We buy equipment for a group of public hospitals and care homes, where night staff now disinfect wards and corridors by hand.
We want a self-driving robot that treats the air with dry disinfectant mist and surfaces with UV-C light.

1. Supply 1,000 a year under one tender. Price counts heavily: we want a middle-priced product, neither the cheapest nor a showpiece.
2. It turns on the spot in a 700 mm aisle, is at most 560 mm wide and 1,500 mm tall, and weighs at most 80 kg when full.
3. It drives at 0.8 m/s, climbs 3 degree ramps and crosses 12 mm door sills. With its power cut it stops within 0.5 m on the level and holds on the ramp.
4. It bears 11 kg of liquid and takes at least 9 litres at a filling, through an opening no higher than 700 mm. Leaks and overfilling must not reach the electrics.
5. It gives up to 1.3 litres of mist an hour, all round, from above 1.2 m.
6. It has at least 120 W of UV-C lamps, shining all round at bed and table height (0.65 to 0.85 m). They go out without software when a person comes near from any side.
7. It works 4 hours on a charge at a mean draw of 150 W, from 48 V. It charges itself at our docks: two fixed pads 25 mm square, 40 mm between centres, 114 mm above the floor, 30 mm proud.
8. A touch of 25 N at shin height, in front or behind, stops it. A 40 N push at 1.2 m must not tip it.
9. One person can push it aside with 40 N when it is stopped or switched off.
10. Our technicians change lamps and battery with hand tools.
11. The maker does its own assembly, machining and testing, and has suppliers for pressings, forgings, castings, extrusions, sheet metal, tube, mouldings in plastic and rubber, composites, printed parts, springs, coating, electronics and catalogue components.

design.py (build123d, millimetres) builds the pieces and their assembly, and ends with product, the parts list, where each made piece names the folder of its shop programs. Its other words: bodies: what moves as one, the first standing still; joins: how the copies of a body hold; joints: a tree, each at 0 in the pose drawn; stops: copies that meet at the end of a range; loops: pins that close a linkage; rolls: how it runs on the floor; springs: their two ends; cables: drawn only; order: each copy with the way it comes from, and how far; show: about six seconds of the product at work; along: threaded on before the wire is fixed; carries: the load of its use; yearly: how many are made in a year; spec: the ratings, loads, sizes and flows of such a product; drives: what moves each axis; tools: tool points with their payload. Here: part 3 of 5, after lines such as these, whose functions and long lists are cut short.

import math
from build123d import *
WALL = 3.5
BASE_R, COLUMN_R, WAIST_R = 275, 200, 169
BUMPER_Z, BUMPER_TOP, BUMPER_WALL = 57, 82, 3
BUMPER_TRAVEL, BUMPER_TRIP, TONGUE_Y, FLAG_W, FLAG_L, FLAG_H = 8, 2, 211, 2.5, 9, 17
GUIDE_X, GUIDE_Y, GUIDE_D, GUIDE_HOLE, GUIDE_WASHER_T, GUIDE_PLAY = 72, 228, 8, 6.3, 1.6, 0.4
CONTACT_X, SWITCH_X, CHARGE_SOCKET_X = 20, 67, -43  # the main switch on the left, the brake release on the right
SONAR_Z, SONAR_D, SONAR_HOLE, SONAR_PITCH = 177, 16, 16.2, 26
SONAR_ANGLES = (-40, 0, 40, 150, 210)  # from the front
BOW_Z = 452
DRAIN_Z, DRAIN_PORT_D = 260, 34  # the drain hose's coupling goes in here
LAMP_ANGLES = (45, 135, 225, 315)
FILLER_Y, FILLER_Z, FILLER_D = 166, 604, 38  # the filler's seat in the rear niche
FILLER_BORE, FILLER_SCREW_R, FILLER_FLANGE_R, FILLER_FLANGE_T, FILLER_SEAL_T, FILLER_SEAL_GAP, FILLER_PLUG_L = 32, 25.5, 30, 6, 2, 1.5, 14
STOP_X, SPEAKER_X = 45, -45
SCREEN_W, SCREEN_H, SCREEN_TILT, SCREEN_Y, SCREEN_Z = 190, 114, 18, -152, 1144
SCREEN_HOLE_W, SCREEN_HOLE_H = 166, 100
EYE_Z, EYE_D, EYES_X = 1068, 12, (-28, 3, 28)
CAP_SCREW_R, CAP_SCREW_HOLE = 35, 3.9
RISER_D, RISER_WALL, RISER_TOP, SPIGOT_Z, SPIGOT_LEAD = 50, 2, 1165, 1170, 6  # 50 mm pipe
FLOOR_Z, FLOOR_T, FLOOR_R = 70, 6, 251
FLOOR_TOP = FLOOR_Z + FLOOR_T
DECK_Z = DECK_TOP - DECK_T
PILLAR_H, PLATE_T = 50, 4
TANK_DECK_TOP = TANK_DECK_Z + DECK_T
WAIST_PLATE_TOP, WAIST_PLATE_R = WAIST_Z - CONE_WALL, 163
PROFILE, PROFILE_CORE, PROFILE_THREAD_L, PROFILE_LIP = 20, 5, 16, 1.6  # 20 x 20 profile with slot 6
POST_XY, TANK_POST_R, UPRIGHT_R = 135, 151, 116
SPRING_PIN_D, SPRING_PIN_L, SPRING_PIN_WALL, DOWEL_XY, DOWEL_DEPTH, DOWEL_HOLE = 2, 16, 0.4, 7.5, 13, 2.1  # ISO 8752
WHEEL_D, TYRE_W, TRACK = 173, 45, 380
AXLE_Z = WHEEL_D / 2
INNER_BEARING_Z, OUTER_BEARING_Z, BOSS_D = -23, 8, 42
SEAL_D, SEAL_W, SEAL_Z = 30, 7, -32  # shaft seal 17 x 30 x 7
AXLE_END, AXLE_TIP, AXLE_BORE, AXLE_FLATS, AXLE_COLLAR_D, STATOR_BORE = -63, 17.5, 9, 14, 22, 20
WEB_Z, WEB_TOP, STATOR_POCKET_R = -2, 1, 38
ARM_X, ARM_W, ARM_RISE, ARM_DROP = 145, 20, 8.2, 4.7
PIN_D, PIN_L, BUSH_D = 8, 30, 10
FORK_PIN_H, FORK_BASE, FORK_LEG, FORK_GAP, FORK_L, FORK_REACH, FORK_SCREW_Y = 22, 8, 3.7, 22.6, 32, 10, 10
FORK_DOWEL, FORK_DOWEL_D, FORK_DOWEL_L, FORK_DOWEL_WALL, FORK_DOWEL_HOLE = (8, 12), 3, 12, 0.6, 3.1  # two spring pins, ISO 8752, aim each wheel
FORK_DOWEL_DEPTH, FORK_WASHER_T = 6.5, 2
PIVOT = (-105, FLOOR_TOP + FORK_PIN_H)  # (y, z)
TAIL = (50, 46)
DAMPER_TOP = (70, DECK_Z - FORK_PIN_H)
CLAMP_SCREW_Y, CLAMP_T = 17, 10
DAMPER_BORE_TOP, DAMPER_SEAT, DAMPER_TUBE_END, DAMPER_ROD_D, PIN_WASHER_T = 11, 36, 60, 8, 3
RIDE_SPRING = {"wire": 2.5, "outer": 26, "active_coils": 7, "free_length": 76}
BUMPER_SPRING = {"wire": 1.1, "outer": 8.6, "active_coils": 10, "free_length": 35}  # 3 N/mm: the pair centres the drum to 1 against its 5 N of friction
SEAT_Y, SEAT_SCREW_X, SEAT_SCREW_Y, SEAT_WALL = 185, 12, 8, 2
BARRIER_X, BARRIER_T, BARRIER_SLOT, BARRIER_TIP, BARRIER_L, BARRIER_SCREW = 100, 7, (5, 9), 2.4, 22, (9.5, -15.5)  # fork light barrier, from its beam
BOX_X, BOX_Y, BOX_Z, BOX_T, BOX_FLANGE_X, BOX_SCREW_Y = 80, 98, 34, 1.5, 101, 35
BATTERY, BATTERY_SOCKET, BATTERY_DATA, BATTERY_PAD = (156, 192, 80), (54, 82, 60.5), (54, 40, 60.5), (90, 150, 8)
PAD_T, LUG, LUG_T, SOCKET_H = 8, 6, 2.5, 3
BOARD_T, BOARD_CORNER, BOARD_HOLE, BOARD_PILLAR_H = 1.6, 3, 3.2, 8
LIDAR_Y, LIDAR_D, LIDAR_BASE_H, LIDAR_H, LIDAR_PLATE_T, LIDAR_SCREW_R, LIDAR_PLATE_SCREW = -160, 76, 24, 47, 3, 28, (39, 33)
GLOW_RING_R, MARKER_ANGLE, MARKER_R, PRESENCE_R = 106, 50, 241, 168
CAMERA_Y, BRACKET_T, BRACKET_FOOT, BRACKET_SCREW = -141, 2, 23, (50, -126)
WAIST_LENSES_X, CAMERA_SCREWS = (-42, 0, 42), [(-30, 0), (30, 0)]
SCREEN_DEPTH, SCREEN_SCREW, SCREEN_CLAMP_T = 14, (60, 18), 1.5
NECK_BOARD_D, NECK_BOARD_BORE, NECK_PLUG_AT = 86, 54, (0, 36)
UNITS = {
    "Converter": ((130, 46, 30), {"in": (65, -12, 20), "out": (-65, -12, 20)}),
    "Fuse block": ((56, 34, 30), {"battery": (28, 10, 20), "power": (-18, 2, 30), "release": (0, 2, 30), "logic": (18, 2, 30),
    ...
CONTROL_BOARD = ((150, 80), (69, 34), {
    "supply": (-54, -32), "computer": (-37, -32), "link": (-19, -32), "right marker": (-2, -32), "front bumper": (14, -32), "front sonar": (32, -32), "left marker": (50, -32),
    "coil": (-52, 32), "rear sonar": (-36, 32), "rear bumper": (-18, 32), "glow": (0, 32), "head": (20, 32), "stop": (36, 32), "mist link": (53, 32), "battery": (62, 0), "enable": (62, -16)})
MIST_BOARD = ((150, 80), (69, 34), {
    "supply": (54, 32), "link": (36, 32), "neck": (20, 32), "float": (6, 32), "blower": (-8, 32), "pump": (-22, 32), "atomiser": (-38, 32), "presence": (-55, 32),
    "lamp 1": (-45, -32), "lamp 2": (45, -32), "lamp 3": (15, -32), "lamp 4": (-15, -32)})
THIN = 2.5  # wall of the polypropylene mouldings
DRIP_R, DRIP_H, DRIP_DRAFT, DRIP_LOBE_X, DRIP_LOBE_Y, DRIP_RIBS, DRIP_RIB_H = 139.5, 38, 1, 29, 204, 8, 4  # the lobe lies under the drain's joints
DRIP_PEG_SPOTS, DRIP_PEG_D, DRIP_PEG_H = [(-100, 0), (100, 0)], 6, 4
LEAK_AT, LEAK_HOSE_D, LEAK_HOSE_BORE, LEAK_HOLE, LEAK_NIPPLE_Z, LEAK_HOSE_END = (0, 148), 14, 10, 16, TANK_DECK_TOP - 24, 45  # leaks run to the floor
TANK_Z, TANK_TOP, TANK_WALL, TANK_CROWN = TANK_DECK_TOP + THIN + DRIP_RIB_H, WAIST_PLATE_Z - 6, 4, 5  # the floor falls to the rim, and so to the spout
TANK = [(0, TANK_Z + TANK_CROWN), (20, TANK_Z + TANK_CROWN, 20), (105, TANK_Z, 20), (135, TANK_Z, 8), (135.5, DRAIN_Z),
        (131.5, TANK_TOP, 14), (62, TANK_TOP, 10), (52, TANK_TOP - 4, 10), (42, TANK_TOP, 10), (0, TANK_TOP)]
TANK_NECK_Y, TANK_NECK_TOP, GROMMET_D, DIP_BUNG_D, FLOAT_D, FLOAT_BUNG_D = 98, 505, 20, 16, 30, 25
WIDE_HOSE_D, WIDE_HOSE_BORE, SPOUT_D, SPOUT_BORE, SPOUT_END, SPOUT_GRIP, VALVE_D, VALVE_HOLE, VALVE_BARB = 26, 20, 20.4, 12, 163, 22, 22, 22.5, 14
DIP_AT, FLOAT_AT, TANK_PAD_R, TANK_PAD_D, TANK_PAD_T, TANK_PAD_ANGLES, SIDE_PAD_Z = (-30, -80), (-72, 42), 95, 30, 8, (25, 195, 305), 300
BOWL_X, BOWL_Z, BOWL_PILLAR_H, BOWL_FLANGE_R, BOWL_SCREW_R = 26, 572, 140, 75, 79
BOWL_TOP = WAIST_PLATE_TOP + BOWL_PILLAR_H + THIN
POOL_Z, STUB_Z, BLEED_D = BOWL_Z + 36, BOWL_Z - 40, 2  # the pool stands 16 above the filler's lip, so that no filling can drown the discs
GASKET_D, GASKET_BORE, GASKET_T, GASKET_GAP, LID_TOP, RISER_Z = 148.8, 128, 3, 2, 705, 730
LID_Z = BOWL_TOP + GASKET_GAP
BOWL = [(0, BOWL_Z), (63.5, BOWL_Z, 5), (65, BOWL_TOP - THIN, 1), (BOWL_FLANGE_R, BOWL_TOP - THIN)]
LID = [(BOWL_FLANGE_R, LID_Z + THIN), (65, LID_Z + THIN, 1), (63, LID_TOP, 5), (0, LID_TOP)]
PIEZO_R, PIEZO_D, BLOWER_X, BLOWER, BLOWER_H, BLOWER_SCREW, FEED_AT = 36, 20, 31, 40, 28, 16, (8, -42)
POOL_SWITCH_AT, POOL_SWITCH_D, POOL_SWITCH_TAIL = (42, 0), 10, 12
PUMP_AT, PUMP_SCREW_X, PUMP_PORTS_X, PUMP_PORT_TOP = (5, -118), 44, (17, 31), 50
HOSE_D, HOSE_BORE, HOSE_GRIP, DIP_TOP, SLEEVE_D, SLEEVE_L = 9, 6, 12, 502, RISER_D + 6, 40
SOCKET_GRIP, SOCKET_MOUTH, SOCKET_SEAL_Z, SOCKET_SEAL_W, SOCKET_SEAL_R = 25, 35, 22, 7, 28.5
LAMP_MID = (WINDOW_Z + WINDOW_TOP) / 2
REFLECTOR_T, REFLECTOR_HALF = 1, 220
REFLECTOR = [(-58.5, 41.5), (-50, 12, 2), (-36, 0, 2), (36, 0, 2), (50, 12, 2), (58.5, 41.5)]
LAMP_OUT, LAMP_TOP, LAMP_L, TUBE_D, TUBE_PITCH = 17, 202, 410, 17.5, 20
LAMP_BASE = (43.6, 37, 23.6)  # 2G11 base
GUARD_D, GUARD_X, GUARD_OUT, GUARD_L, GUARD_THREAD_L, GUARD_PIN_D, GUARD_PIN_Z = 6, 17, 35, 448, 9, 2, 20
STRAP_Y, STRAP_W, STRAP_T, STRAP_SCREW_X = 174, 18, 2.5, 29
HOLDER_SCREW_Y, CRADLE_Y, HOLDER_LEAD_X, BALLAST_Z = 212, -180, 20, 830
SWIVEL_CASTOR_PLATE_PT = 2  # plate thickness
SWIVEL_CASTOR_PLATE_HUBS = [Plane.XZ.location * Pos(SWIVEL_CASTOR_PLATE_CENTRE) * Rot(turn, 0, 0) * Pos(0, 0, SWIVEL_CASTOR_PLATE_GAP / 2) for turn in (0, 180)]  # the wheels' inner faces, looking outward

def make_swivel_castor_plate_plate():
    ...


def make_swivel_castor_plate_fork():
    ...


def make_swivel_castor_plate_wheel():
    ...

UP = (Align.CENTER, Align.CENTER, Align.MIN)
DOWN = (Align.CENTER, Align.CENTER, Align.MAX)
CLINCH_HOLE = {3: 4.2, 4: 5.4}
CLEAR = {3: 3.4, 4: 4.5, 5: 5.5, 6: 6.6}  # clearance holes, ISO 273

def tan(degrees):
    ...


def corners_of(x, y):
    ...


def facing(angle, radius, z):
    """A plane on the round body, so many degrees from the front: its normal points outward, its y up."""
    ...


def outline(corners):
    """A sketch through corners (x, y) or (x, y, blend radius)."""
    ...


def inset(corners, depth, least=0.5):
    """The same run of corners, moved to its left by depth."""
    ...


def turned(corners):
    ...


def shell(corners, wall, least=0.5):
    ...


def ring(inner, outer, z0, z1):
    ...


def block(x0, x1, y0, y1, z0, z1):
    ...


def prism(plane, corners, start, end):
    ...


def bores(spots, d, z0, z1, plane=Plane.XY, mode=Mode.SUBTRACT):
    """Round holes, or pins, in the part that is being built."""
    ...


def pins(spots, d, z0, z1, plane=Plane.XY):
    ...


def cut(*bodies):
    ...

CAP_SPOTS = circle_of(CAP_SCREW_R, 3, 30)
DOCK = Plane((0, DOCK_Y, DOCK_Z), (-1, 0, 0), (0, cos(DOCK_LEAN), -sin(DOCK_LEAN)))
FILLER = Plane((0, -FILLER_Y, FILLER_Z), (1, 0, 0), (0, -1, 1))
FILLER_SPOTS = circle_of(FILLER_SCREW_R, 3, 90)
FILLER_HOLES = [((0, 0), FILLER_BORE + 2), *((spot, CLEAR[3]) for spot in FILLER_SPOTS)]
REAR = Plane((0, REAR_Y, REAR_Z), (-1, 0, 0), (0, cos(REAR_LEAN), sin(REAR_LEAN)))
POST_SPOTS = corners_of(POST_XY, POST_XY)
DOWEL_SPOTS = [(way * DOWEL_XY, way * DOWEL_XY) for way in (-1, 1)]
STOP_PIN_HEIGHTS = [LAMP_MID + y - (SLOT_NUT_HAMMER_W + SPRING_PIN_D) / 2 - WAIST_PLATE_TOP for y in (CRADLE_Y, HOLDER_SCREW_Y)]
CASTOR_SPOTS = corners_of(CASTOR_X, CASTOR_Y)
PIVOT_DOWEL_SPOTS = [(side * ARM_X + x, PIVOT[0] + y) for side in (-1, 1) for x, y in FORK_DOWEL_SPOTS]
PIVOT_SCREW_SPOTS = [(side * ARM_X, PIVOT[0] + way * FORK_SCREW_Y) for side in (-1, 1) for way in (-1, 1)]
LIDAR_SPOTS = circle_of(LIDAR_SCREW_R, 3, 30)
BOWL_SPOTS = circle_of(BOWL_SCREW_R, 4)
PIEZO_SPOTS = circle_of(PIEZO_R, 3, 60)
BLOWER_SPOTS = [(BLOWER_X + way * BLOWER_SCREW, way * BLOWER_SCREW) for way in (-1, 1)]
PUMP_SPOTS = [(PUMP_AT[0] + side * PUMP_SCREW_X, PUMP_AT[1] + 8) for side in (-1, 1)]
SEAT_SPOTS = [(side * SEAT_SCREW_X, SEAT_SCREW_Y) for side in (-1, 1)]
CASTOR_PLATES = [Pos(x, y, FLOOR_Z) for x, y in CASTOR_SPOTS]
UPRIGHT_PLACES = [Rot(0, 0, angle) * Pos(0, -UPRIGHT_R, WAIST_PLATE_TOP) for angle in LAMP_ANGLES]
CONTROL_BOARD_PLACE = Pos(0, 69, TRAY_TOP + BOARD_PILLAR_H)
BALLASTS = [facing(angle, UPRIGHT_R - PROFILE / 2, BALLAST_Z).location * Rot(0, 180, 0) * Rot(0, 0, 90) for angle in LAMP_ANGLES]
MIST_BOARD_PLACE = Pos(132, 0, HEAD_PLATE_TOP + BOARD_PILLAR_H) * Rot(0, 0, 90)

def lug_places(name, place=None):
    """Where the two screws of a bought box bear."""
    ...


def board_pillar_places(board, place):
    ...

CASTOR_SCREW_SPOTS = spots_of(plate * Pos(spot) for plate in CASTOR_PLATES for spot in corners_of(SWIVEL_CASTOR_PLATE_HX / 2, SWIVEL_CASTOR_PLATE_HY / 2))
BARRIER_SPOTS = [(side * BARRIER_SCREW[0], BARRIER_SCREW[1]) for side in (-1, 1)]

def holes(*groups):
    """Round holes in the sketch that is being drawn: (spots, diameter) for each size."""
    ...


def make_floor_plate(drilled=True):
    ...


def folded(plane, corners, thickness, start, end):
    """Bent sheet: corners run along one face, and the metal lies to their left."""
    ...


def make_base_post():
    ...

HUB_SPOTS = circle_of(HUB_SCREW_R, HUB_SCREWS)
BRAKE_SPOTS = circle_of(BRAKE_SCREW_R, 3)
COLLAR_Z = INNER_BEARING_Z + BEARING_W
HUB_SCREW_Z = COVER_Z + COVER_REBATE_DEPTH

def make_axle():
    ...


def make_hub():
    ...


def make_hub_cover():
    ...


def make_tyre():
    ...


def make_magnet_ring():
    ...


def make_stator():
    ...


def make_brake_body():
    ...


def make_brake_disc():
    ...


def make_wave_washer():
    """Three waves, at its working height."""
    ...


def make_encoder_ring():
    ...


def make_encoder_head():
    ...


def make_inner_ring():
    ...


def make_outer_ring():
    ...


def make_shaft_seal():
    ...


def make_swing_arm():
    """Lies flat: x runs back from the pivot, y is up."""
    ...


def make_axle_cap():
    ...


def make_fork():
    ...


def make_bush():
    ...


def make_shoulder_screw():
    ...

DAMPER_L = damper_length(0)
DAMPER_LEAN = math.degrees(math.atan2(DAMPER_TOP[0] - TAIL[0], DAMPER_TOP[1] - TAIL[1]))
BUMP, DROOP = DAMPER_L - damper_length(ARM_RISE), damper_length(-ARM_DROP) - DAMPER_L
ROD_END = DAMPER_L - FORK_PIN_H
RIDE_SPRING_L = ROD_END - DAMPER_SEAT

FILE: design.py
def make_damper_body():
    """Hangs from its eye at the origin, down z."""
    with BuildPart() as body:
        revolve(Plane.XZ * outline([(0, -6), (5, -6), (8.5, 2 - DAMPER_BORE_TOP), (8.5, 3 - DAMPER_SEAT), (14, 3 - DAMPER_SEAT), (14, -DAMPER_SEAT), (9.7, -DAMPER_SEAT), (9.7, -DAMPER_SEAT - 3), (8.5, -DAMPER_SEAT - 4),
                                    (8.5, -DAMPER_TUBE_END), (DAMPER_ROD_D / 2 + 0.05, -DAMPER_TUBE_END), (DAMPER_ROD_D / 2 + 0.05, 3 - DAMPER_TUBE_END), (6.5, 3 - DAMPER_TUBE_END), (6.5, -DAMPER_BORE_TOP), (0, -DAMPER_BORE_TOP)]), Axis.Z)
        pins([(0, 0)], 16, -11, 11, Plane.YZ)
        bores([(0, 0)], PIN_D + 0.05, -PIN_L, PIN_L, Plane.YZ)
    return body.part


def make_damper_rod():
    piston = 3 - DAMPER_TUBE_END + DROOP
    return turned([(0, -ROD_END - FORK_BASE), (3, -ROD_END - FORK_BASE), (3, -ROD_END), (DAMPER_ROD_D / 2, -ROD_END), (DAMPER_ROD_D / 2, piston), (6.45, piston), (6.45, piston + 6), (0, piston + 6)])


def make_bump_stop():
    height, bore = ROD_END - DAMPER_TUBE_END - BUMP, DAMPER_ROD_D - 0.3
    return turned([(bore / 2, 0), (9.7, 0), (9.7, 3), (7.5, height), (bore / 2, height)])


def coil(spring, length):
    """The room that a coil spring takes as fitted"""
    return ring(spring["outer"] / 2 - spring["wire"], spring["outer"] / 2, 0, length)


def make_ride_spring():
    return coil(RIDE_SPRING, RIDE_SPRING_L)


# ---------------------------------------------------------------- bumper gear and charging contacts
BUMPER_SPRING_L, BUMPER_SPRING_Z = TONGUE_Y - SEAT_Y, BUMPER_TOP - BUMPER_WALL / 2 - FLOOR_TOP
GUIDE_STEP, GUIDE_H, GUIDE_FOOT_D = BUMPER_TOP - BUMPER_WALL - FLOOR_TOP, BUMPER_TOP + GUIDE_PLAY - FLOOR_TOP, 14
GUIDE_SPIGOT_D, GUIDE_SPIGOT_H = GUIDE_HOLE - 0.15, 4
CONTACT_D, CONTACT_H, CONTACT_STUD, THIN_NUT = 22, 6, 17, 3
WASHER_D, WASHER_T, LUG_RING_T, LUG_BARREL, LUG_REACH = 18, 1.6, 0.8, 4.9, 21.5


def make_bumper_guide():
    return turned([(CLEAR[4] / 2, -GUIDE_SPIGOT_H), (GUIDE_SPIGOT_D / 2 - 0.3, -GUIDE_SPIGOT_H), (GUIDE_SPIGOT_D / 2, 0.3 - GUIDE_SPIGOT_H), (GUIDE_SPIGOT_D / 2, 0), (GUIDE_FOOT_D / 2, 0),
                   (GUIDE_FOOT_D / 2, GUIDE_STEP), (GUIDE_D / 2, GUIDE_STEP), (GUIDE_D / 2, GUIDE_H - 0.4), (GUIDE_D / 2 - 0.4, GUIDE_H), (CLEAR[4] / 2, GUIDE_H)])


def make_bumper_spring():
    return coil(BUMPER_SPRING, BUMPER_SPRING_L)


def make_spring_seat():
    room = 2 * BUMPER_SPRING_Z + 0.2
    with BuildPart() as seat:
        with BuildSketch():
            with Locations((0, 7)):
                RectangleRounded(room + 2 * SEAT_WALL + 0.4, 18.4, 1.5)
        extrude(amount=room + SEAT_WALL, taper=1)
        with BuildSketch():
            with Locations((0, SEAT_SCREW_Y)):
                SlotOverall(2 * SEAT_SCREW_X + 10, 10)
            holes((SEAT_SPOTS, CLEAR[3]))
        extrude(amount=SEAT_WALL)
        with BuildSketch():
            with Locations((0, 14.9)):
                Rectangle(room + 0.3, 30)
        extrude(amount=room, taper=1, mode=Mode.SUBTRACT)
    return seat.part


def make_light_barrier():
    """Lies flat; its beam crosses the slot along x, over the origin."""
    base = BARRIER_TIP - BARRIER_L
    with BuildPart() as barrier:
        with BuildSketch():
            with Locations((0, BARRIER_TIP - BARRIER_L / 2)):
                Rectangle(13.4, BARRIER_L)
            with Locations((0, BARRIER_SCREW[1])):
                RectangleRounded(25.4, 2 * (BARRIER_SCREW[1] - base), 3)
            with Locations((0, BARRIER_TIP)):
                Rectangle(BARRIER_SLOT[0], 2 * BARRIER_SLOT[1], mode=Mode.SUBTRACT)
            holes((BARRIER_SPOTS, 3.2))
        extrude(amount=BARRIER_T)
    return barrier.part


def make_charge_contact():
    return turned([(0, -CONTACT_STUD), (2.3, -CONTACT_STUD), (3, 0.7 - CONTACT_STUD), (3, -3), (2.3, -3), (2.3, 0), (CONTACT_D / 2, 0), (CONTACT_D / 2, CONTACT_H - 2), (CONTACT_D / 2 - 2, CONTACT_H), (0, CONTACT_H)])


def make_ring_terminal():
    with BuildPart() as terminal:
        with BuildSketch():
            Circle(6)
            Rectangle(13, 3.4, align=(Align.MIN, Align.CENTER))
            Circle(3.2, mode=Mode.SUBTRACT)
        extrude(amount=LUG_RING_T)
        pins([(0, LUG_BARREL / 2)], LUG_BARREL, 11, LUG_REACH, Plane.YZ)
        bores([(0, LUG_BARREL / 2)], 3.2, 15, LUG_REACH, Plane.YZ)
    return terminal.part


# ---------------------------------------------------------------- tank and mist unit
SPOUT = facing(180, SPOUT_END, DRAIN_Z)
DRAIN_AXIS = Plane(SPOUT.location * Rot(DRIP_DRAFT, 0, 0))
DRAIN = DRAIN_AXIS.offset(DRAIN_AXIS.to_local_coords(Vector(0, DRIP_LOBE_Y, TANK_DECK_TOP)).Z)  # the valve's seat, outside the tray's lobe
TANK_HOLES = [((0, TANK_NECK_Y, TANK_NECK_TOP), (0, 0, -1), 25), ((BOWL_X, 0, TANK_NECK_TOP), (0, 0, -1), SPOUT_BORE), (SPOUT.origin, -SPOUT.z_dir, SPOUT_BORE),
              ((*DIP_AT, TANK_TOP), (0, 0, -1), GROMMET_D), ((*FLOAT_AT, TANK_TOP), (0, 0, -1), FLOAT_D)]


def tank_neck(d, depth):
    """A spigot for a hose, with its closed end at the origin."""
    return turned([(0, -45), (d / 2 + 0.4 - depth, -45), (d / 2 - 0.1 - depth, -depth, 5 - depth), (0, -depth)])


def tank_body(depth):
    """Filler neck, return neck and drain spout are moulded on: nothing is pushed through the wall below the liquid."""
    with BuildPart() as body:
        add(turned(inset(TANK, depth)))
        for place, d in ((Pos(0, TANK_NECK_Y, TANK_NECK_TOP), FILLER_D), (Pos(BOWL_X, 0, TANK_NECK_TOP), SPOUT_D), (SPOUT.location, SPOUT_D)):
            add(place * tank_neck(d, depth))
        fillet([e for e in body.edges().filter_by(GeomType.CIRCLE) if abs(e.arc_center.Z - TANK_TOP + depth) < 0.01 and 8 - depth < e.radius < FILLER_D / 2 + 1 and e.is_closed], 1 + depth)
    return body.part


def make_tank():
    with BuildPart() as tank:
        add(tank_body(0))
        cut(tank_body(TANK_WALL))
        for spot, along, d in TANK_HOLES:
            bores([(0, 0)], d, -2, TANK_WALL + 3, Plane(spot, z_dir=along))
    return tank.part


def drip_body(depth):
    grow = depth * tan(DRIP_DRAFT) - depth
    with BuildPart() as body:
        with BuildSketch(Plane.XY.offset(TANK_DECK_TOP + depth)) as plan:
            Circle(DRIP_R + grow)
            Rectangle(2 * (DRIP_LOBE_X + grow), DRIP_LOBE_Y + grow, align=(Align.CENTER, Align.MIN))
            fillet([v for v in plan.vertices() if v.Y > DRIP_R], 6 - depth)
            fillet([v for v in plan.vertices() if DRIP_R / 2 < v.Y < DRIP_R], 1 + depth)
        extrude(amount=DRIP_H - depth, taper=-DRIP_DRAFT)
    return body.part


def make_drip_tray(drilled=True):
    floor = TANK_DECK_TOP + THIN
    with BuildPart() as ribs:  # they carry the tank, and leaks run between them
        with BuildSketch(Plane.XY.offset(floor)):
            with PolarLocations(70, DRIP_RIBS, 180 / DRIP_RIBS):
                Rectangle(110, 1.8)
        extrude(amount=DRIP_RIB_H + TANK_CROWN + 1, taper=1)
        cut(turned(TANK))
    with BuildPart() as tray:
        add(drip_body(0))
        cut(drip_body(THIN))
        add(ribs.part)
        with Locations(*[(x, y, TANK_DECK_TOP) for x, y in DRIP_PEG_SPOTS]):  # pegs that locate it on the tank deck
            Cone(DRIP_PEG_D / 2 - 0.3, DRIP_PEG_D / 2, DRIP_PEG_H, align=DOWN)
        with Locations(*[(x, y, floor) for x, y in DRIP_PEG_SPOTS]):
            Cone(1, 1.3, THIN + DRIP_PEG_H - 2, align=DOWN, mode=Mode.SUBTRACT)
        with Locations((*LEAK_AT, LEAK_NIPPLE_Z)):
            Cone(LEAK_HOSE_BORE / 2, LEAK_HOSE_BORE / 2 + 0.4, TANK_DECK_TOP - LEAK_NIPPLE_Z, align=UP)
            Cone(3.6, 4, floor - LEAK_NIPPLE_Z, align=UP, mode=Mode.SUBTRACT)
        if drilled:
            bores([(0, 0)], VALVE_HOLE, -THIN - 1, 1, DRAIN)
    return tray.part


def make_leak_hose():
    return ring(LEAK_HOSE_BORE / 2, LEAK_HOSE_D / 2, LEAK_HOSE_END, TANK_DECK_TOP - 2)


def make_tank_pad():
    with BuildPart() as pad:
        Cylinder(TANK_PAD_D / 2, TANK_PAD_T, align=UP)
    return pad.part


def make_grommet(hole, bore, wall):
    """Its flange lies on z = 0."""
    groove = hole / 2
    return turned([(bore / 2, -wall - 2), (groove + 0.3, -wall - 2), (groove + 1, -wall), (groove, -wall), (groove, 0), (groove + 2.5, 0), (groove + 2.5, 2, 1), (bore / 2, 2)])


def make_cable_grip(slot, wall, cables):
    """A slit rubber block that snaps into a slot and holds the cables: (x, diameter) for each."""
    with BuildPart() as grip:
        for over, z0, z1 in ((1.6, -wall - 2, -wall), (0, -wall, 0), (3, 0, 2)):
            with BuildSketch(Plane.XY.offset(z0)):
                SlotOverall(slot[0] + over, slot[1] + over)
            extrude(amount=z1 - z0)
        for x, d in cables:
            bores([(x, 0)], d, -wall - 2, 2)
    return grip.part


def make_dip_tube():
    """With a strainer at its foot."""
    foot, top = TANK_Z + TANK_WALL + 4 - TANK_TOP, DIP_TOP - TANK_TOP
    return turned([(5, foot), (6, foot), (6, foot + 12), (4, foot + 14), (4, -12), (DIP_BUNG_D / 2, -8), (DIP_BUNG_D / 2, 2), (11, 2), (11, 5), (5, 5), (5, top - HOSE_GRIP),
                   (HOSE_BORE / 2 + 0.15, top - HOSE_GRIP), (HOSE_BORE / 2 + 0.15, top), (2, top), (2, foot + 12), (5, foot + 10)])


def make_float_switch():
    """The lower float trips with about 1 L left, the upper one at 10.4 L."""
    foot = TANK_Z + 12 - TANK_TOP
    floats = [corner for z in (foot + 4, -36) for corner in ((4, z), (12, z, 3), (12, z + 20, 3), (4, z + 20))]
    return turned([(0, foot), (6, foot), (6, foot + 2), (4, foot + 2), *floats, (4, -10), (FLOAT_BUNG_D / 2 - 1, -10),
                   (FLOAT_BUNG_D / 2, -6), (FLOAT_BUNG_D / 2, 2), (15, 2), (15, 5), (6, 5), (6, 16), (0, 16)])


def make_drain_valve():
    """Shut until the drain hose's coupling is pushed on; it stands behind the cone's skin."""
    tip, bore = -VALVE_BARB - SPOUT_GRIP, SPOUT_BORE / 2
    with BuildPart() as valve:
        revolve(Plane.XZ * outline([(bore, tip), (SPOUT_D / 2 - 1.2, tip), (SPOUT_D / 2, tip + 3), (SPOUT_D / 2, -VALVE_BARB), (VALVE_D / 2, -VALVE_BARB), (VALVE_D / 2, 0), (8, 0),
                                    (8, 12), (6.5, 13), (6.5, 15), (8, 16), (8, 22), (6.5, 24), (0, 24), (0, 8), (bore, 8)]), Axis.Z)
        with BuildSketch():
            RegularPolygon(27 / 2, 6, major_radius=False)
            Circle(bore, mode=Mode.SUBTRACT)
        extrude(amount=5)
    return valve.part


def make_pool_switch():
    """Stands on its seal in the bowl's floor, and opens 10 below the pool's level."""
    half = POOL_SWITCH_D / 2
    return turned([(0, -POOL_SWITCH_TAIL), (half, -POOL_SWITCH_TAIL), (half, 0), (9, 0), (9, 4), (3.5, 4), (3.5, 16), (9, 16, 2), (9, 32, 2), (3.5, 32), (3.5, 34), (5, 34), (5, 36), (0, 36)])


def ears(z):
    with BuildSketch(Plane.XY.offset(z)) as sketch:
        with PolarLocations(BOWL_SCREW_R - 2.5, 4):
            SlotOverall(19, 14)
        Circle(BOWL_FLANGE_R - 2, mode=Mode.SUBTRACT)
    return sketch.sketch


def make_mist_bowl():
    """The standpipe sets the pool's depth. Beside it a bleed hole passes 0.1 of the pump's 0.5 L/min, and empties the pool into the tank when the pump stops."""
    floor = BOWL_Z + THIN
    with BuildPart() as bowl:
        add(shell(BOWL, THIN))
        extrude(ears(BOWL_TOP - THIN), THIN)
        add(turned([(8.4, STUB_Z), (SPOUT_D / 2 - 0.2, STUB_Z), (SPOUT_D / 2 + 0.3, BOWL_Z), (8, BOWL_Z)]))  # stub for the return hose
        with Locations((-2, 0, floor)):
            Cone(6.4, 6, POOL_Z - floor, align=UP)
        with Locations((-2, 0, BOWL_Z)):
            Cone(4.1, 4.5, POOL_Z - BOWL_Z, align=UP, mode=Mode.SUBTRACT)
        for spots, d in (([(6.3, 0)], BLEED_D), (PIEZO_SPOTS, PIEZO_D + 0.4), ([POOL_SWITCH_AT], POOL_SWITCH_D + 0.4)):
            bores(spots, d, BOWL_Z, floor)
        bores(BOWL_SPOTS, CLEAR[4], BOWL_TOP - THIN, BOWL_TOP)
    return bowl.part


def make_gasket():
    return ring(GASKET_BORE / 2, GASKET_D / 2, 0, GASKET_T)


def make_mist_lid():
    under = LID_TOP - THIN
    with BuildPart() as lid:
        add(shell(LID, THIN))
        extrude(ears(LID_Z), THIN)
        pins(BOWL_SPOTS, 9, BOWL_TOP, LID_Z)  # pads that set the gasket's squeeze
        bores(BOWL_SPOTS, CLEAR[4], BOWL_TOP, LID_Z + THIN)
        for spot, d, bore, top in (((-BOWL_X, 0), RISER_D, RISER_D - 4.5, RISER_Z), (FEED_AT, HOSE_BORE + 0.3, 3.3, LID_TOP + HOSE_GRIP)):
            with Locations((*spot, under)):
                Cone(d / 2 + 0.012 * (top - under), d / 2, top - under, align=UP)
                Cone(bore / 2 + 0.012 * (top - under), bore / 2, top - under, align=UP, mode=Mode.SUBTRACT)
        with Locations(*[(x, y, under - 10) for x, y in BLOWER_SPOTS]):
            Cone(2.9, 3.1, 10, align=UP)
        bores(BLOWER_SPOTS, 2.3, LID_TOP - 11, LID_TOP)
        bores([(BLOWER_X, 0)], BLOWER - 4, under, LID_TOP)
    return lid.part


def make_piezo():
    return turned([(0, -18), (18, -18), (18, 0), (PIEZO_D / 2, 0), (PIEZO_D / 2, 9), (8, 9), (8, 0), (0, 0)])


def make_blower():
    with BuildPart() as blower:
        with BuildSketch():
            RectangleRounded(BLOWER, BLOWER, 4)
            holes(([(0, 0)], BLOWER - 3), (corners_of(BLOWER_SCREW, BLOWER_SCREW), 3.4))
        extrude(amount=BLOWER_H)
        pins([(0, 0)], 19, 0, BLOWER_H - 2)
        with PolarLocations(13, 3):
            Box(12, 2, 4, align=UP)
        with Locations((0, 0, 17)):
            with PolarLocations(13, 5):
                Box(9, 1, 14, rotation=(35, 0, 0))
    return blower.part


def make_pump():
    along = Plane((0, 0, 20), (0, 1, 0), (1, 0, 0))
    ports = [(x, 0) for x in PUMP_PORTS_X]
    with BuildPart() as pump:
        add(block(-PUMP_SCREW_X - 6, PUMP_SCREW_X + 6, -4, 14, 0, LUG_T))
        add(block(8, 38, -15, 15, 0, PUMP_PORT_TOP - HOSE_GRIP))
        pins([(0, 0)], 28, -34, 8, along)
        pins(ports, HOSE_BORE + 0.3, 30, PUMP_PORT_TOP)
        bores(ports, 4, 26, PUMP_PORT_TOP)
        cut(block(PUMP_PORTS_X[0] - 3, PUMP_PORTS_X[1] + 3, -5, 5, 22, 30))
        bores([(x - PUMP_AT[0], y - PUMP_AT[1]) for x, y in PUMP_SPOTS], CLEAR[4], 0, LUG_T)
    return pump.part


def hose(points, bend, d, bore):
    with BuildPart() as tube:
        with BuildLine() as path:
            FilletPolyline(*points, radius=bend)
        with BuildSketch(Plane(points[0], z_dir=Vector(points[1]) - Vector(points[0]))):
            Circle(d / 2)
            Circle(bore / 2, mode=Mode.SUBTRACT)
        sweep(path=path.wire())
    return tube.part


PUMP_IN, PUMP_OUT = [(PUMP_AT[0] + x, PUMP_AT[1], WAIST_PLATE_TOP + PUMP_PORT_TOP - HOSE_GRIP) for x in PUMP_PORTS_X]
FILLER_SEAT = Plane(Rot(0, 0, 180) * FILLER.location)
FILLER_HOSE_END, FILLER_HOSE_D = WAIST_PLATE_TOP + 2, FILLER_D + 8
FILLER_FACE = -WALL - FILLER_SEAL_GAP


def make_suction_hose():
    return hose([(*DIP_AT, DIP_TOP - HOSE_GRIP), (*DIP_AT, 565), (*PUMP_IN[:2], 565), PUMP_IN], 28, HOSE_D, HOSE_BORE)


def make_feed_hose():
    barb = (BOWL_X + FEED_AT[0], FEED_AT[1])
    return hose([PUMP_OUT, (*PUMP_OUT[:2], LID_TOP + 50), (*barb, LID_TOP + 50), (*barb, LID_TOP)], 30, HOSE_D, HOSE_BORE)


def make_return_hose():
    return ring(WIDE_HOSE_BORE / 2, WIDE_HOSE_D / 2, FILLER_HOSE_END, STUB_Z + SPOUT_GRIP)


def make_drain_hose():
    return hose([tuple(plane.origin) for plane in (SPOUT.offset(-SPOUT_GRIP), SPOUT, DRAIN.offset(-VALVE_BARB))], 200, WIDE_HOSE_D, WIDE_HOSE_BORE)


def make_filler_hose():
    return hose([(0, TANK_NECK_Y, FILLER_HOSE_END), (0, TANK_NECK_Y, FILLER_Z + TANK_NECK_Y - FILLER_Y), tuple(FILLER_SEAT.offset(-14).origin)], 50, FILLER_HOSE_D, FILLER_D - 0.4)


def make_hose_clip(d):
    with BuildPart() as clip:
        add(ring(d / 2 - 0.1, d / 2 + 0.7, -4.5, 4.5))
        add(block(-d / 2 - 8, -d / 2, -8, 8, -4.5, 4.5))
    return clip.part


def make_filler():
    """Its flange lies behind the panel, so that its hose is clipped on in the open and the panel comes off without it."""
    back = FILLER_FACE - FILLER_FLANGE_T
    with BuildPart() as filler:
        revolve(Plane.XZ * outline([(FILLER_BORE / 2, -42), (FILLER_D / 2 - 1, -42), (FILLER_D / 2, -39), (FILLER_D / 2, back), (FILLER_FLANGE_R, back, 1),
                                    (FILLER_FLANGE_R, FILLER_FACE), (FILLER_BORE / 2, FILLER_FACE)]), Axis.Z)
        bores(FILLER_SPOTS, 3, back, FILLER_FACE)
    return filler.part


def make_filler_seal():
    with BuildPart() as seal:
        with BuildSketch(Plane.XY.offset(FILLER_FACE)):
            Circle(FILLER_FLANGE_R)
            holes(*(([spot], d) for spot, d in FILLER_HOLES))
        extrude(amount=FILLER_SEAL_T)
    return seal.part


def make_filler_cap():
    plug = FILLER_BORE / 2
    with BuildPart() as cap:
        revolve(Plane.XZ * outline([(plug - 2.5, -FILLER_PLUG_L), (plug, -FILLER_PLUG_L), (plug, 0), (22, 0), (22, 12, 1.5), (0.6, 12), (0.6, 9), (plug - 2.5, 9)]), Axis.Z)
        with PolarLocations(22.8, 12):
            Cylinder(2, 20, align=UP, mode=Mode.SUBTRACT)
    return cap.part


def make_riser():
    return ring(RISER_D / 2 - RISER_WALL, RISER_D / 2, 0, RISER_TOP - RISER_Z)


def make_riser_sleeve():
    return ring(RISER_D / 2 - 1, SLEEVE_D / 2, -SLEEVE_L / 2, SLEEVE_L / 2)


def make_riser_socket():
    """Solvent-welded on the pipe's end at z = 0; its funnel and the spigot's taper find each other from 5 off centre."""
    pipe, seal_top = RISER_D / 2, SOCKET_SEAL_Z + SOCKET_SEAL_W
    return turned([(pipe + 0.05, -SOCKET_GRIP), (pipe + 3, -SOCKET_GRIP), (pipe + 3, SOCKET_SEAL_Z - 5), (pipe + 6, SOCKET_SEAL_Z - 2), (pipe + 6, SOCKET_MOUTH), (pipe + 3.5, SOCKET_MOUTH),
                   (pipe + 0.6, seal_top + 1), (pipe + 0.6, seal_top), (SOCKET_SEAL_R, seal_top), (SOCKET_SEAL_R, SOCKET_SEAL_Z), (pipe + 0.4, SOCKET_SEAL_Z), (pipe + 0.4, 2),
                   (pipe - RISER_WALL, 2), (pipe - RISER_WALL, 0), (pipe + 0.05, 0)])


def make_riser_seal():
    lip, top = RISER_D / 2 - 0.9, SOCKET_SEAL_Z + SOCKET_SEAL_W
    return turned([(lip, SOCKET_SEAL_Z + 0.5), (SOCKET_SEAL_R, SOCKET_SEAL_Z), (SOCKET_SEAL_R, top), (RISER_D / 2 + 0.8, top), (lip, SOCKET_SEAL_Z + 2.5)])


# ---------------------------------------------------------------- lamps
STRAP_SPOTS = [(side * STRAP_SCREW_X, STRAP_Y) for side in (-1, 1)]
LAMP_LEAD_SPOT = (HOLDER_LEAD_X, HOLDER_SCREW_Y - 2)
GUARD_SPOTS = [(side * GUARD_X, GUARD_OUT) for side in (-1, 1)]
FLAP_Y = REFLECTOR_HALF + 1 + 2 * REFLECTOR_T
ACROSS_LAMP = Plane((0, 0, 0), (1, 0, 0), (0, -1, 0))


def make_reflector():
    neck = REFLECTOR[3][0] - 2
    flap = [(neck, 0), (neck, 5), (50, 14), (58, 42), (-58, 42), (-50, 14), (-neck, 5), (-neck, 0)]
    with BuildPart() as ends:
        add(folded(Plane.YZ, [(-FLAP_Y, 42), (-FLAP_Y, 0, 2 * REFLECTOR_T), (FLAP_Y, 0, 2 * REFLECTOR_T), (FLAP_Y, 42)], REFLECTOR_T, -60, 60))
        add(prism(ACROSS_LAMP, flap, -FLAP_Y, FLAP_Y), mode=Mode.INTERSECT)
        bores(GUARD_SPOTS, GUARD_D + 0.5, -FLAP_Y, 0, ACROSS_LAMP)
        bores(GUARD_SPOTS, 3, 0, FLAP_Y, ACROSS_LAMP)
    with BuildPart() as reflector:
        add(folded(ACROSS_LAMP, REFLECTOR, REFLECTOR_T, -REFLECTOR_HALF, REFLECTOR_HALF))
        add(ends.part)
        bores([(0, HOLDER_SCREW_Y), (0, CRADLE_Y)], CLEAR[4], 0, REFLECTOR_T)
        bores(STRAP_SPOTS, CLINCH_HOLE[3], 0, REFLECTOR_T)
        bores([LAMP_LEAD_SPOT], 7, 0, REFLECTOR_T)
    return reflector.part


def make_lamp():
    width, length, depth = LAMP_BASE
    with BuildPart() as lamp:
        with BuildSketch(ACROSS_LAMP.offset(-LAMP_TOP)):
            with Locations((0, LAMP_OUT)):
                RectangleRounded(width, depth, 8)
        extrude(amount=length)
        pins([(side * TUBE_PITCH / 2, LAMP_OUT) for side in (-1, 1)], TUBE_D, length - LAMP_TOP, LAMP_L - LAMP_TOP, ACROSS_LAMP)
        fillet(lamp.edges().group_by(Axis.Y)[0], 5)
        add(block(-4, 4, LAMP_TOP - LAMP_L + 10, LAMP_TOP - LAMP_L + 18, LAMP_OUT - 4, LAMP_OUT + 4))
        pins([(x, LAMP_OUT) for x in (-16.5, -5.5, 5.5, 16.5)], 2.4, -LAMP_TOP - 6.5, -LAMP_TOP, ACROSS_LAMP)
    return lamp.part


def make_lamp_holder():
    with BuildPart() as holder:
        add(block(-26, 26, LAMP_TOP, REFLECTOR_HALF - 1, REFLECTOR_T, LAMP_OUT + 11))
        pins([LAMP_LEAD_SPOT], 6.6, -2, REFLECTOR_T)  # lines the lead's hole
        bores([LAMP_LEAD_SPOT], 4.6, -2, REFLECTOR_T)
        bores([(x, LAMP_OUT) for x in (-16.5, -5.5, 5.5, 16.5)], 2.4, -LAMP_TOP - 7, -LAMP_TOP, ACROSS_LAMP)
        bores([(0, HOLDER_SCREW_Y)], CLEAR[4], 0, 5)
        bores([(0, HOLDER_SCREW_Y)], 9, 5, 31)
    return holder.part


def make_lamp_cradle():
    with BuildPart() as cradle:
        add(block(-21, 21, CRADLE_Y - 6, CRADLE_Y + 6, REFLECTOR_T, LAMP_OUT + 3))
        bores([(side * TUBE_PITCH / 2, LAMP_OUT) for side in (-1, 1)], TUBE_D + 0.06, -CRADLE_Y - 6, -CRADLE_Y + 6, ACROSS_LAMP)
        bores([(0, CRADLE_Y)], CLEAR[4], 0, 5)
        bores([(0, CRADLE_Y)], 9, 5, LAMP_OUT + 3)
    return cradle.part


def make_lamp_strap():
    half, top, foot = LAMP_BASE[0] / 2 + 0.2, LAMP_OUT + LAMP_BASE[2] / 2, STRAP_SCREW_X + 5
    with BuildPart() as lip:  # hooks under the lamp's base
        add(prism(Plane.YZ, [(-STRAP_W / 2 - 0.05, top - 2.4), (-STRAP_W / 2, top), (1 - STRAP_W / 2, top), (1 - STRAP_W / 2, top + STRAP_T), (-STRAP_W / 2 - 2.1, top + STRAP_T), (-STRAP_W / 2 - 2.2, top - 2.4)], -15, 15))
        add(prism(ACROSS_LAMP, [(-14.2, top - 3), (14.2, top - 3), (14, top + 3), (-14, top + 3)], -STRAP_W, STRAP_W), mode=Mode.INTERSECT)
    with BuildPart() as strap:
        add(folded(ACROSS_LAMP, [(-foot, REFLECTOR_T), (-half - 0.6, REFLECTOR_T, 3), (-half, top, 4), (half, top, 4), (half + 0.6, REFLECTOR_T, 3), (foot, REFLECTOR_T)], STRAP_T, -STRAP_W, STRAP_W))
        add(prism(Plane.YZ, [(-STRAP_W / 2 - 0.3, 0), (STRAP_W / 2 + 0.3, 0), (STRAP_W / 2 - 0.3, 36), (0.3 - STRAP_W / 2, 36)], -foot, foot), mode=Mode.INTERSECT)
        add(lip.part)
        bores([(x, 0) for x, _ in STRAP_SPOTS], CLEAR[3], 0, REFLECTOR_T + STRAP_T)
    return strap.part


def make_guard():
    """Screws onto a stud in the reflector's lower flap, and stands loose in the upper one."""
    with BuildPart() as guard:
        Cylinder(GUARD_D / 2, GUARD_L, align=UP)
        bores([(0, 0)], 3, 0, GUARD_THREAD_L)
        bores([(0, 0)], 2.5, 0, GUARD_THREAD_L + 2)
        bores([(0, GUARD_PIN_Z)], GUARD_PIN_D, -GUARD_D, GUARD_D, Plane.XZ)  # for a pin to turn it by
    return guard.part


# ---------------------------------------------------------------- boards and bought electrics
def socket_way(size, spot):
    """The way that a socket on a bought box looks."""
    return Vector(0, 0, 1) if spot[2] == size[2] else Vector(*(math.copysign(1, v) * (abs(v) == s / 2) for v, s in zip(spot[:2], size)), 0)

def make_unit(name, fins=0):
    (length, width, height), sockets = UNITS[name]
    with BuildPart() as unit:
        with BuildSketch():
            RectangleRounded(length, width, 2)
        extrude(amount=height)
        with BuildSketch():
            RectangleRounded(length + 4 * LUG, min(width, 20), 3)
            holes(([(side * (length / 2 + LUG), 0) for side in (-1, 1)], CLEAR[4]))
        extrude(amount=LUG_T)
        Box(length - 4, width, 1, align=UP, mode=Mode.SUBTRACT)  # it stands on its lugs
        if fins:
            with Locations((0, 0, height)):
                with GridLocations(0, width / (fins + 1), 1, fins):
                    Box(length - 16, 4, 8, mode=Mode.SUBTRACT)
        for spot in sockets.values():
            with Locations(Plane(spot, z_dir=socket_way(UNITS[name][0], spot))):
                Box(11, 11, SOCKET_H, align=UP)
    return unit.part


def make_board(board):
    with BuildPart() as bare:
        with BuildSketch():
            RectangleRounded(*board[0], BOARD_CORNER)
            holes((corners_of(*board[1]), BOARD_HOLE))
        extrude(amount=BOARD_T)
    return bare.part


def make_control_board():
    return make_board(CONTROL_BOARD)


def make_mist_board():
    return make_board(MIST_BOARD)


def make_neck_board():
    with BuildPart() as bare:
        with BuildSketch():
            Circle(NECK_BOARD_D / 2)
            holes(([(0, 0)], NECK_BOARD_BORE), (CAP_SPOTS, CAP_SCREW_HOLE))
        extrude(amount=BOARD_T)
    return bare.part


def make_battery():
    with BuildPart() as battery:
        Box(*BATTERY, align=UP)
        fillet(battery.edges(), 3)
        cut(block(BATTERY_SOCKET[0], BATTERY[0], BATTERY_DATA[1] - 12, BATTERY[1], BATTERY_SOCKET[2] - 14, BATTERY[2]))  # the plugs lie within its outline
        for spot, size in ((BATTERY_SOCKET, 14), (BATTERY_DATA, 9)):
            with Locations(Plane(spot, z_dir=(1, 0, 0))):
                Box(size, size, SOCKET_H, align=UP)
    return battery.part


def make_lidar_base():
    with BuildPart() as base:
        revolve(Plane.XZ * outline([(0, 0), (LIDAR_D / 2, 0), (LIDAR_D / 2, LIDAR_BASE_H), (5, LIDAR_BASE_H), (5, LIDAR_BASE_H + 8), (7, LIDAR_BASE_H + 8), (7, LIDAR_BASE_H + 11), (0, LIDAR_BASE_H + 11)]), Axis.Z)
        bores(LIDAR_SPOTS, 3, 0, 7)
    return base.part


def make_lidar_head():
    z = LIDAR_BASE_H + 0.1
    with BuildPart() as head:
        revolve(Plane.XZ * outline([(5.05, z), (LIDAR_D / 2 - 1, z), (LIDAR_D / 2 - 2, LIDAR_H, 4), (0, LIDAR_H), (0, z + 11), (7.1, z + 11), (7.1, z + 7.8), (5.05, z + 7.8)]), Axis.Z)
        bores([(-10, 0), (10, 0)], 11, 31, LIDAR_D, facing(0, 0, LIDAR_BASE_H + 11))
    return head.part


def make_sonar():
    barrels = [(-SONAR_PITCH / 2, 0), (SONAR_PITCH / 2, 0)]
    with BuildPart() as sonar:
        add(block(-23, 23, -8.5, 8.5, -16, -12))
        pins(barrels, SONAR_D, -12, -0.9)
        bores(barrels, SONAR_D - 3, -1.5, 0)
    return sonar.part


def make_marker_lamp():
    return block(-18, 18, -28, 0, -5, 5)


def make_glow_ring():
    with BuildPart() as glow:
        add(ring(GLOW_RING_R - 6, GLOW_RING_R + 6, 0, 1.6))
        with PolarLocations(GLOW_RING_R, 24):
            Box(5, 5, 3.2, align=UP)
    return glow.part


def make_waist_camera():
    with BuildPart() as camera:
        add(block(-55, 55, -13, 13, 0, 10))
        pins([(x, 0) for x in WAIST_LENSES_X], 12, 10, 15)
        bores(CAMERA_SCREWS, 3, 0, 6)
    return camera.part


def make_head_camera():
    with BuildPart() as camera:
        add(prism(Plane.XY, [(x, y, 5) for x, y in corners_of(42, 10)], 0, 21))
        pins([(x, 0) for x in EYES_X], EYE_D - 2, 21, 25)
        bores(CAMERA_SCREWS, 3, 0, 6)
    return camera.part


def make_screen():
    with BuildPart() as screen:
        add(prism(Plane.XY, [(x, y, 13) for x, y in corners_of(SCREEN_W / 2, SCREEN_H / 2)], 0, 2.5))
        cut(block(-77, 77, -41, 41, 2.2, 3))  # active area of the 7 inch panel
        add(prism(Plane.XY, [(x, y, 4) for x, y in corners_of(SCREEN_HOLE_W / 2 - 0.5, SCREEN_HOLE_H / 2 - 1.5)], -SCREEN_DEPTH, 0))
        bores(corners_of(*SCREEN_SCREW), 3, -SCREEN_DEPTH, 6 - SCREEN_DEPTH)
    return screen.part


def make_speaker():
    return turned([(0, -18), (12, -18), (12, -10), (23, -3), (25, -3), (25, 0), (21, 0), (7, -7), (0, -5)])


def make_rocker_switch():
    with BuildPart() as switch:
        revolve(Plane.XZ * outline([(0, -14), (10, -14), (10, -WALL - 2), (10.5, -WALL - 0.05), (10, -WALL - 0.05), (10, 0), (11.5, 0), (11.5, 2, 1), (8.3, 2), (8, 4, 1), (0, 4.5)]), Axis.Z)
        for y in (-3.5, 3.5):
            add(block(-2.4, 2.4, y - 0.4, y + 0.4, -22, -14))
    return switch.part


def make_charge_socket():
    with BuildPart() as socket:
        revolve(Plane.XZ * outline([(0, -14), (6, -14), (6, -10), (8, -10), (8, 0), (9.5, 0), (9.5, 1.5), (8, 1.5), (8, 6), (6.5, 6), (6.5, -4), (0, -4)]), Axis.Z)
        pins([(-3, 0), (3, 0)], 2.4, -4, 3)
    return socket.part


# ---------------------------------------------------------------- standard fasteners
def make_cap_screw(d, length):
    """ISO 4762."""
    head, key = {3: (5.5, 2.5), 4: (7, 3), 5: (8.5, 4), 6: (10, 5)}[d]
    return make_screw(d, length, [(head / 2, 0), (head / 2, 0.9 * d), (0.45 * head, d)], key, 0.55 * d)


def make_button_screw(d, length):
    """ISO 7380."""
    head, key = {3: (5.7, 2), 4: (7.6, 2.5), 5: (9.5, 3), 6: (10.5, 4)}[d]
    return make_screw(d, length, [(head / 2, 0), (head / 2, 0.08 * d), (0.44 * head, 0.25 * d), (0.25 * head, 0.55 * d)], key, 0.35 * d)


def make_screw(d, length, head, key, socket):
    top = head[-1][1]
    with BuildPart() as screw:
        revolve(Plane.XZ * outline([(0, -length), (0.39 * d, -length), (d / 2, 0.11 * d - length), (d / 2, 0), *head, (0, top)]), Axis.Z)
        with BuildSketch(Plane.XY.offset(top)):
            RegularPolygon(key / 2, 6, major_radius=False)
        extrude(amount=-socket, mode=Mode.SUBTRACT)
    return screw.part


def make_tapping_screw(d, length):
    with BuildPart() as screw:
        revolve(Plane.XZ * outline([(0, -length), (0.1 * d, -length), (d / 2, 0.8 * d - length), (d / 2, 0), (0.95 * d, 0), (0.95 * d, 0.48 * d), (0.62 * d, 0.83 * d), (0, 0.83 * d)]), Axis.Z)
        with Locations((0, 0, 0.83 * d)):
            for turn in (0, 90):
                Box(d, 0.2 * d, 0.45 * d, rotation=(0, 0, turn), align=DOWN, mode=Mode.SUBTRACT)
    return screw.part


def make_nut(d, across, height, collar=0):
    with BuildPart() as nut:
        with BuildSketch():
            RegularPolygon(across / 2, 6, major_radius=False)
        extrude(amount=height)
        if collar:
            pins([(0, 0)], 0.9 * across, height, height + collar)
        bores([(0, 0)], d, 0, height + collar)
    return nut.part


def make_pillar(d, across, height, stud, depth):
    """Male-female hexagon standoff."""
    with BuildPart() as pillar:
        with BuildSketch():
            RegularPolygon(across / 2, 6, major_radius=False)
        extrude(amount=height)
        pins([(0, 0)], d, -stud, 0)
        bores([(0, 0)], d, height - depth, height)
    return pillar.part


def make_clinch_nut(d):
    body, height = {3: (6.3, 1.5), 4: (7.9, 2)}[d]
    return turned([(d / 2, -0.9), (CLINCH_HOLE[d] / 2, -0.9), (CLINCH_HOLE[d] / 2, 0), (body / 2, 0), (body / 2, height), (d / 2, height)])


def make_clinch_stud(d, length):
    with BuildPart() as stud:
        Cylinder(d / 2, length, align=UP)
    return stud.part


def make_insert(d, length):
    return ring(d / 2, d / 2 + 0.5, -length, 0)


def make_washer(bore, d, thickness):
    return ring(bore / 2, d / 2, 0, thickness)


def make_spring_pin(d, length, wall):
    with BuildPart() as pin:
        add(ring(d / 2 - wall, d / 2, -length / 2, length / 2))
        chamfer(pin.edges().filter_by(GeomType.CIRCLE).sort_by(SortBy.RADIUS)[-2:], wall / 2)
        with Locations((0, -d / 2)):
            Box(0.25, d, length, mode=Mode.SUBTRACT)
    return pin.part


def make_countersunk_screw(d, length):
    """ISO 10642."""
    with BuildPart() as screw:
        revolve(Plane.XZ * outline([(0, -length), (0.39 * d, -length), (d / 2, 0.11 * d - length), (d / 2, -0.62 * d), (1.12 * d, 0), (0, 0)]), Axis.Z)
        with BuildSketch():
            RegularPolygon(d / 3, 6, major_radius=False)
        extrude(amount=-0.4 * d, mode=Mode.SUBTRACT)
    return screw.part

# ---------------------------------------------------------------- places
FLIP = Rot(180, 0, 0)
SIDES = {"right": -1, "left": 1}  # the robot's own; it faces -y


def at(spots, z, turn=Location()):
    return [Pos(x, y, z) * turn for x, y in spots]


def within(frames, *places):
    return [frame * place for frame in frames for place in places]


def spot_on(place, *spot):
    return list((place * Pos(*spot)).position)


def across(side, x, y, z, way=1):
    """On a pin that lies along x, looking outward (or inward, with way = -1)."""
    return Plane((side * x, y, z), (0, side, 0), (side * way, 0, 0)).location


WHEELS = [across(side, TRACK / 2, 0, AXLE_Z) for side in SIDES.values()]
ARMS = [Plane((side * ARM_X, *PIVOT), (0, 1, 0), (1, 0, 0)).location for side in SIDES.values()]
DAMPERS = [Pos(side * ARM_X, *DAMPER_TOP) * Rot(-DAMPER_LEAN, 0, 0) for side in SIDES.values()]
AXLE_CAPS = [Pos(side * ARM_X, 0, AXLE_Z + AXLE_FLATS / 2) for side in SIDES.values()]
PINS = [across(side, ARM_X - PIN_L / 2, *spot) for side in SIDES.values() for spot in (PIVOT, TAIL, DAMPER_TOP)]
BUSHES = [across(side, ARM_X + way * ARM_W / 2, *spot, way) for side in SIDES.values() for way in (1, -1) for spot in (PIVOT, TAIL)]
FORKS = [place for side, damper in zip(SIDES.values(), DAMPERS) for place in (Pos(side * ARM_X, *PIVOT), damper * Pos(0, 0, -DAMPER_L) * FLIP, Pos(side * ARM_X, *DAMPER_TOP) * FLIP)]
BEARINGS = within(WHEELS, Pos(0, 0, INNER_BEARING_Z), Pos(0, 0, OUTER_BEARING_Z))
CASTORS = at(CASTOR_SPOTS, FLOOR_Z, Rot(0, 0, -90))
CONTACTS = within([DOCK.location], Pos(-CONTACT_X, 0), Pos(CONTACT_X, 0))
CONTACT_LUGS = within(CONTACTS, Pos(0, 0, -WALL - WASHER_T - THIN_NUT) * FLIP * Rot(0, 0, -90))
MAIN_SWITCH, RELEASE_SWITCH, CHARGE_SOCKET = (DOCK.location * Pos(-x, 0) for x in (SWITCH_X, -SWITCH_X, CHARGE_SOCKET_X))
SONARS = [facing(angle, BASE_R, SONAR_Z).location for angle in SONAR_ANGLES]
BATTERY_PLACE = Pos(0, 0, BOX_Z + BOX_T)
LIDAR = Pos(0, LIDAR_Y, DECK_Z)
SIDE_PADS = [facing(angle + 90, TANK_POST_R - PROFILE / 2, SIDE_PAD_Z).location * FLIP for angle in LAMP_ANGLES]
BOWL_PLACE = Pos(BOWL_X, 0)
PIEZOS = within([BOWL_PLACE], *at(PIEZO_SPOTS, BOWL_Z))
POOL_SWITCH = BOWL_PLACE * Pos(*POOL_SWITCH_AT, BOWL_Z + THIN)
PUMP = Pos(*PUMP_AT, WAIST_PLATE_TOP)
WIDE_HOSE_CLIPS = [*within([SPOUT.offset(-SPOUT_GRIP / 2).location, DRAIN.offset(-VALVE_BARB - SPOUT_GRIP / 2).location], Rot(0, 0, -90)),
                   *[Pos(BOWL_X, 0, z) for z in (FILLER_HOSE_END + 9, STUB_Z + SPOUT_GRIP / 2)]]
SPRING_PINS = within(UPRIGHT_PLACES, *at(DOWEL_SPOTS, SPRING_PIN_L / 2 - PLATE_T), *[Pos(0, 0, z) * Rot(90, 0, 0) for z in STOP_PIN_HEIGHTS])
LAMP_FRAMES = [facing(angle, UPRIGHT_R + PROFILE / 2, LAMP_MID).location for angle in LAMP_ANGLES]
GUARD_STUDS = within(LAMP_FRAMES, *[Pos(x, -FLAP_Y, z) * Rot(-90, 0, 0) for x, z in GUARD_SPOTS])
BALLAST_SCREWS = [place for ballast in BALLASTS for place in lug_places("Ballast", ballast)]
WAIST_CAMERA, HEAD_CAMERA = facing(0, -CAMERA_Y, BOW_Z).location, facing(0, -CAMERA_Y, EYE_Z).location
STOP, SPEAKER = REAR.location * Pos(-STOP_X, 0), REAR.location * Pos(-SPEAKER_X, 0, -WALL)
BOARD_PILLARS = board_pillar_places(CONTROL_BOARD, CONTROL_BOARD_PLACE) + board_pillar_places(MIST_BOARD, MIST_BOARD_PLACE)
TURNED_45 = Rot(0, 0, 45)


def placed(piece, places):
    return [place * piece for place in places]


if __name__ == "__main__":
    assembly = Compound(children=[
        Pos(0, 0, FLOOR_Z) * make_floor_plate(),  # Floor plate-1
        *placed(make_base_post(), at(POST_SPOTS, FLOOR_TOP)),  # Base post
        *placed(make_countersunk_screw(6, 16), at(POST_SPOTS, FLOOR_Z + 0.08, FLIP)),  # Base post screw
        *placed(make_swivel_castor_plate_plate(), CASTOR_PLATES),  # Castor plate
        *placed(make_swivel_castor_plate_fork(), CASTORS),  # Castor fork
        *placed(make_swivel_castor_plate_wheel(), within(CASTORS, *SWIVEL_CASTOR_PLATE_HUBS)),  # Castor wheel
        *placed(make_button_screw(6, 8), at(CASTOR_SCREW_SPOTS, FLOOR_Z - SWIVEL_CASTOR_PLATE_PT, FLIP)),  # Castor screw
        *placed(make_axle(), WHEELS),  # Axle
        *placed(make_stator(), WHEELS),  # Stator
        *placed(make_encoder_head(), WHEELS),  # Encoder head
        *placed(make_encoder_ring(), WHEELS),  # Encoder ring
        *placed(make_brake_body(), WHEELS),  # Brake body
        *placed(make_brake_disc(), WHEELS),  # Brake disc
        *placed(make_button_screw(3, 8), within(WHEELS, *at(BRAKE_SPOTS, WEB_Z, FLIP))),  # Brake screw
        *placed(make_wave_washer(), within(WHEELS, Pos(0, 0, COLLAR_Z))),  # Wave washer
        *placed(make_hub(), WHEELS),  # Hub
        *placed(make_magnet_ring(), WHEELS),  # Magnet ring
        *placed(make_hub_cover(), WHEELS),  # Hub cover
        *placed(make_inner_ring(), BEARINGS),  # Bearing inner ring
        *placed(make_outer_ring(), BEARINGS),  # Bearing outer ring
        *placed(make_shaft_seal(), within(WHEELS, Pos(0, 0, SEAL_Z))),  # Shaft seal
        *placed(make_button_screw(3, 8), within(WHEELS, *at(HUB_SPOTS, HUB_SCREW_Z, FLIP))),  # Hub screw
        *placed(make_tyre(), WHEELS),  # Tyre
        *placed(make_swing_arm(), ARMS),  # Swing arm
        *placed(make_bush(), BUSHES),  # Bush
        *placed(make_axle_cap(), AXLE_CAPS),  # Axle cap
        *placed(make_cap_screw(6, 20), within(AXLE_CAPS, Pos(0, -CLAMP_SCREW_Y, CLAMP_T), Pos(0, CLAMP_SCREW_Y, CLAMP_T))),  # Axle cap screw
        *placed(make_fork(), FORKS),  # Fork
        *placed(make_shoulder_screw(), PINS),  # Shoulder screw
        *placed(make_washer(6.4, 17, PIN_WASHER_T), within(PINS, FLIP)),  # Pin washer
        *placed(make_nut(6, 10, 5.2, 1.8), within(PINS, Pos(0, 0, -PIN_WASHER_T) * FLIP)),  # Lock nut
        *placed(make_damper_body(), DAMPERS),  # Damper body
        *placed(make_damper_rod(), DAMPERS),  # Damper rod
        *placed(make_bump_stop(), within(DAMPERS, Pos(0, 0, -ROD_END))),  # Rubber bump stop
        *placed(make_ride_spring(), within(DAMPERS, Pos(0, 0, -ROD_END))),  # Ride spring
        *placed(make_spring_pin(FORK_DOWEL_D, FORK_DOWEL_L, FORK_DOWEL_WALL), at(PIVOT_DOWEL_SPOTS, FLOOR_TOP + FORK_DOWEL_DEPTH - FORK_DOWEL_L / 2)),  # Fork dowel
        *placed(make_washer(5.3, 15, FORK_WASHER_T), at(PIVOT_SCREW_SPOTS, FLOOR_Z, FLIP)),  # Pivot fork washer
        *placed(make_cap_screw(5, 16), at(PIVOT_SCREW_SPOTS, FLOOR_Z - FORK_WASHER_T, FLIP)),  # Pivot fork screw
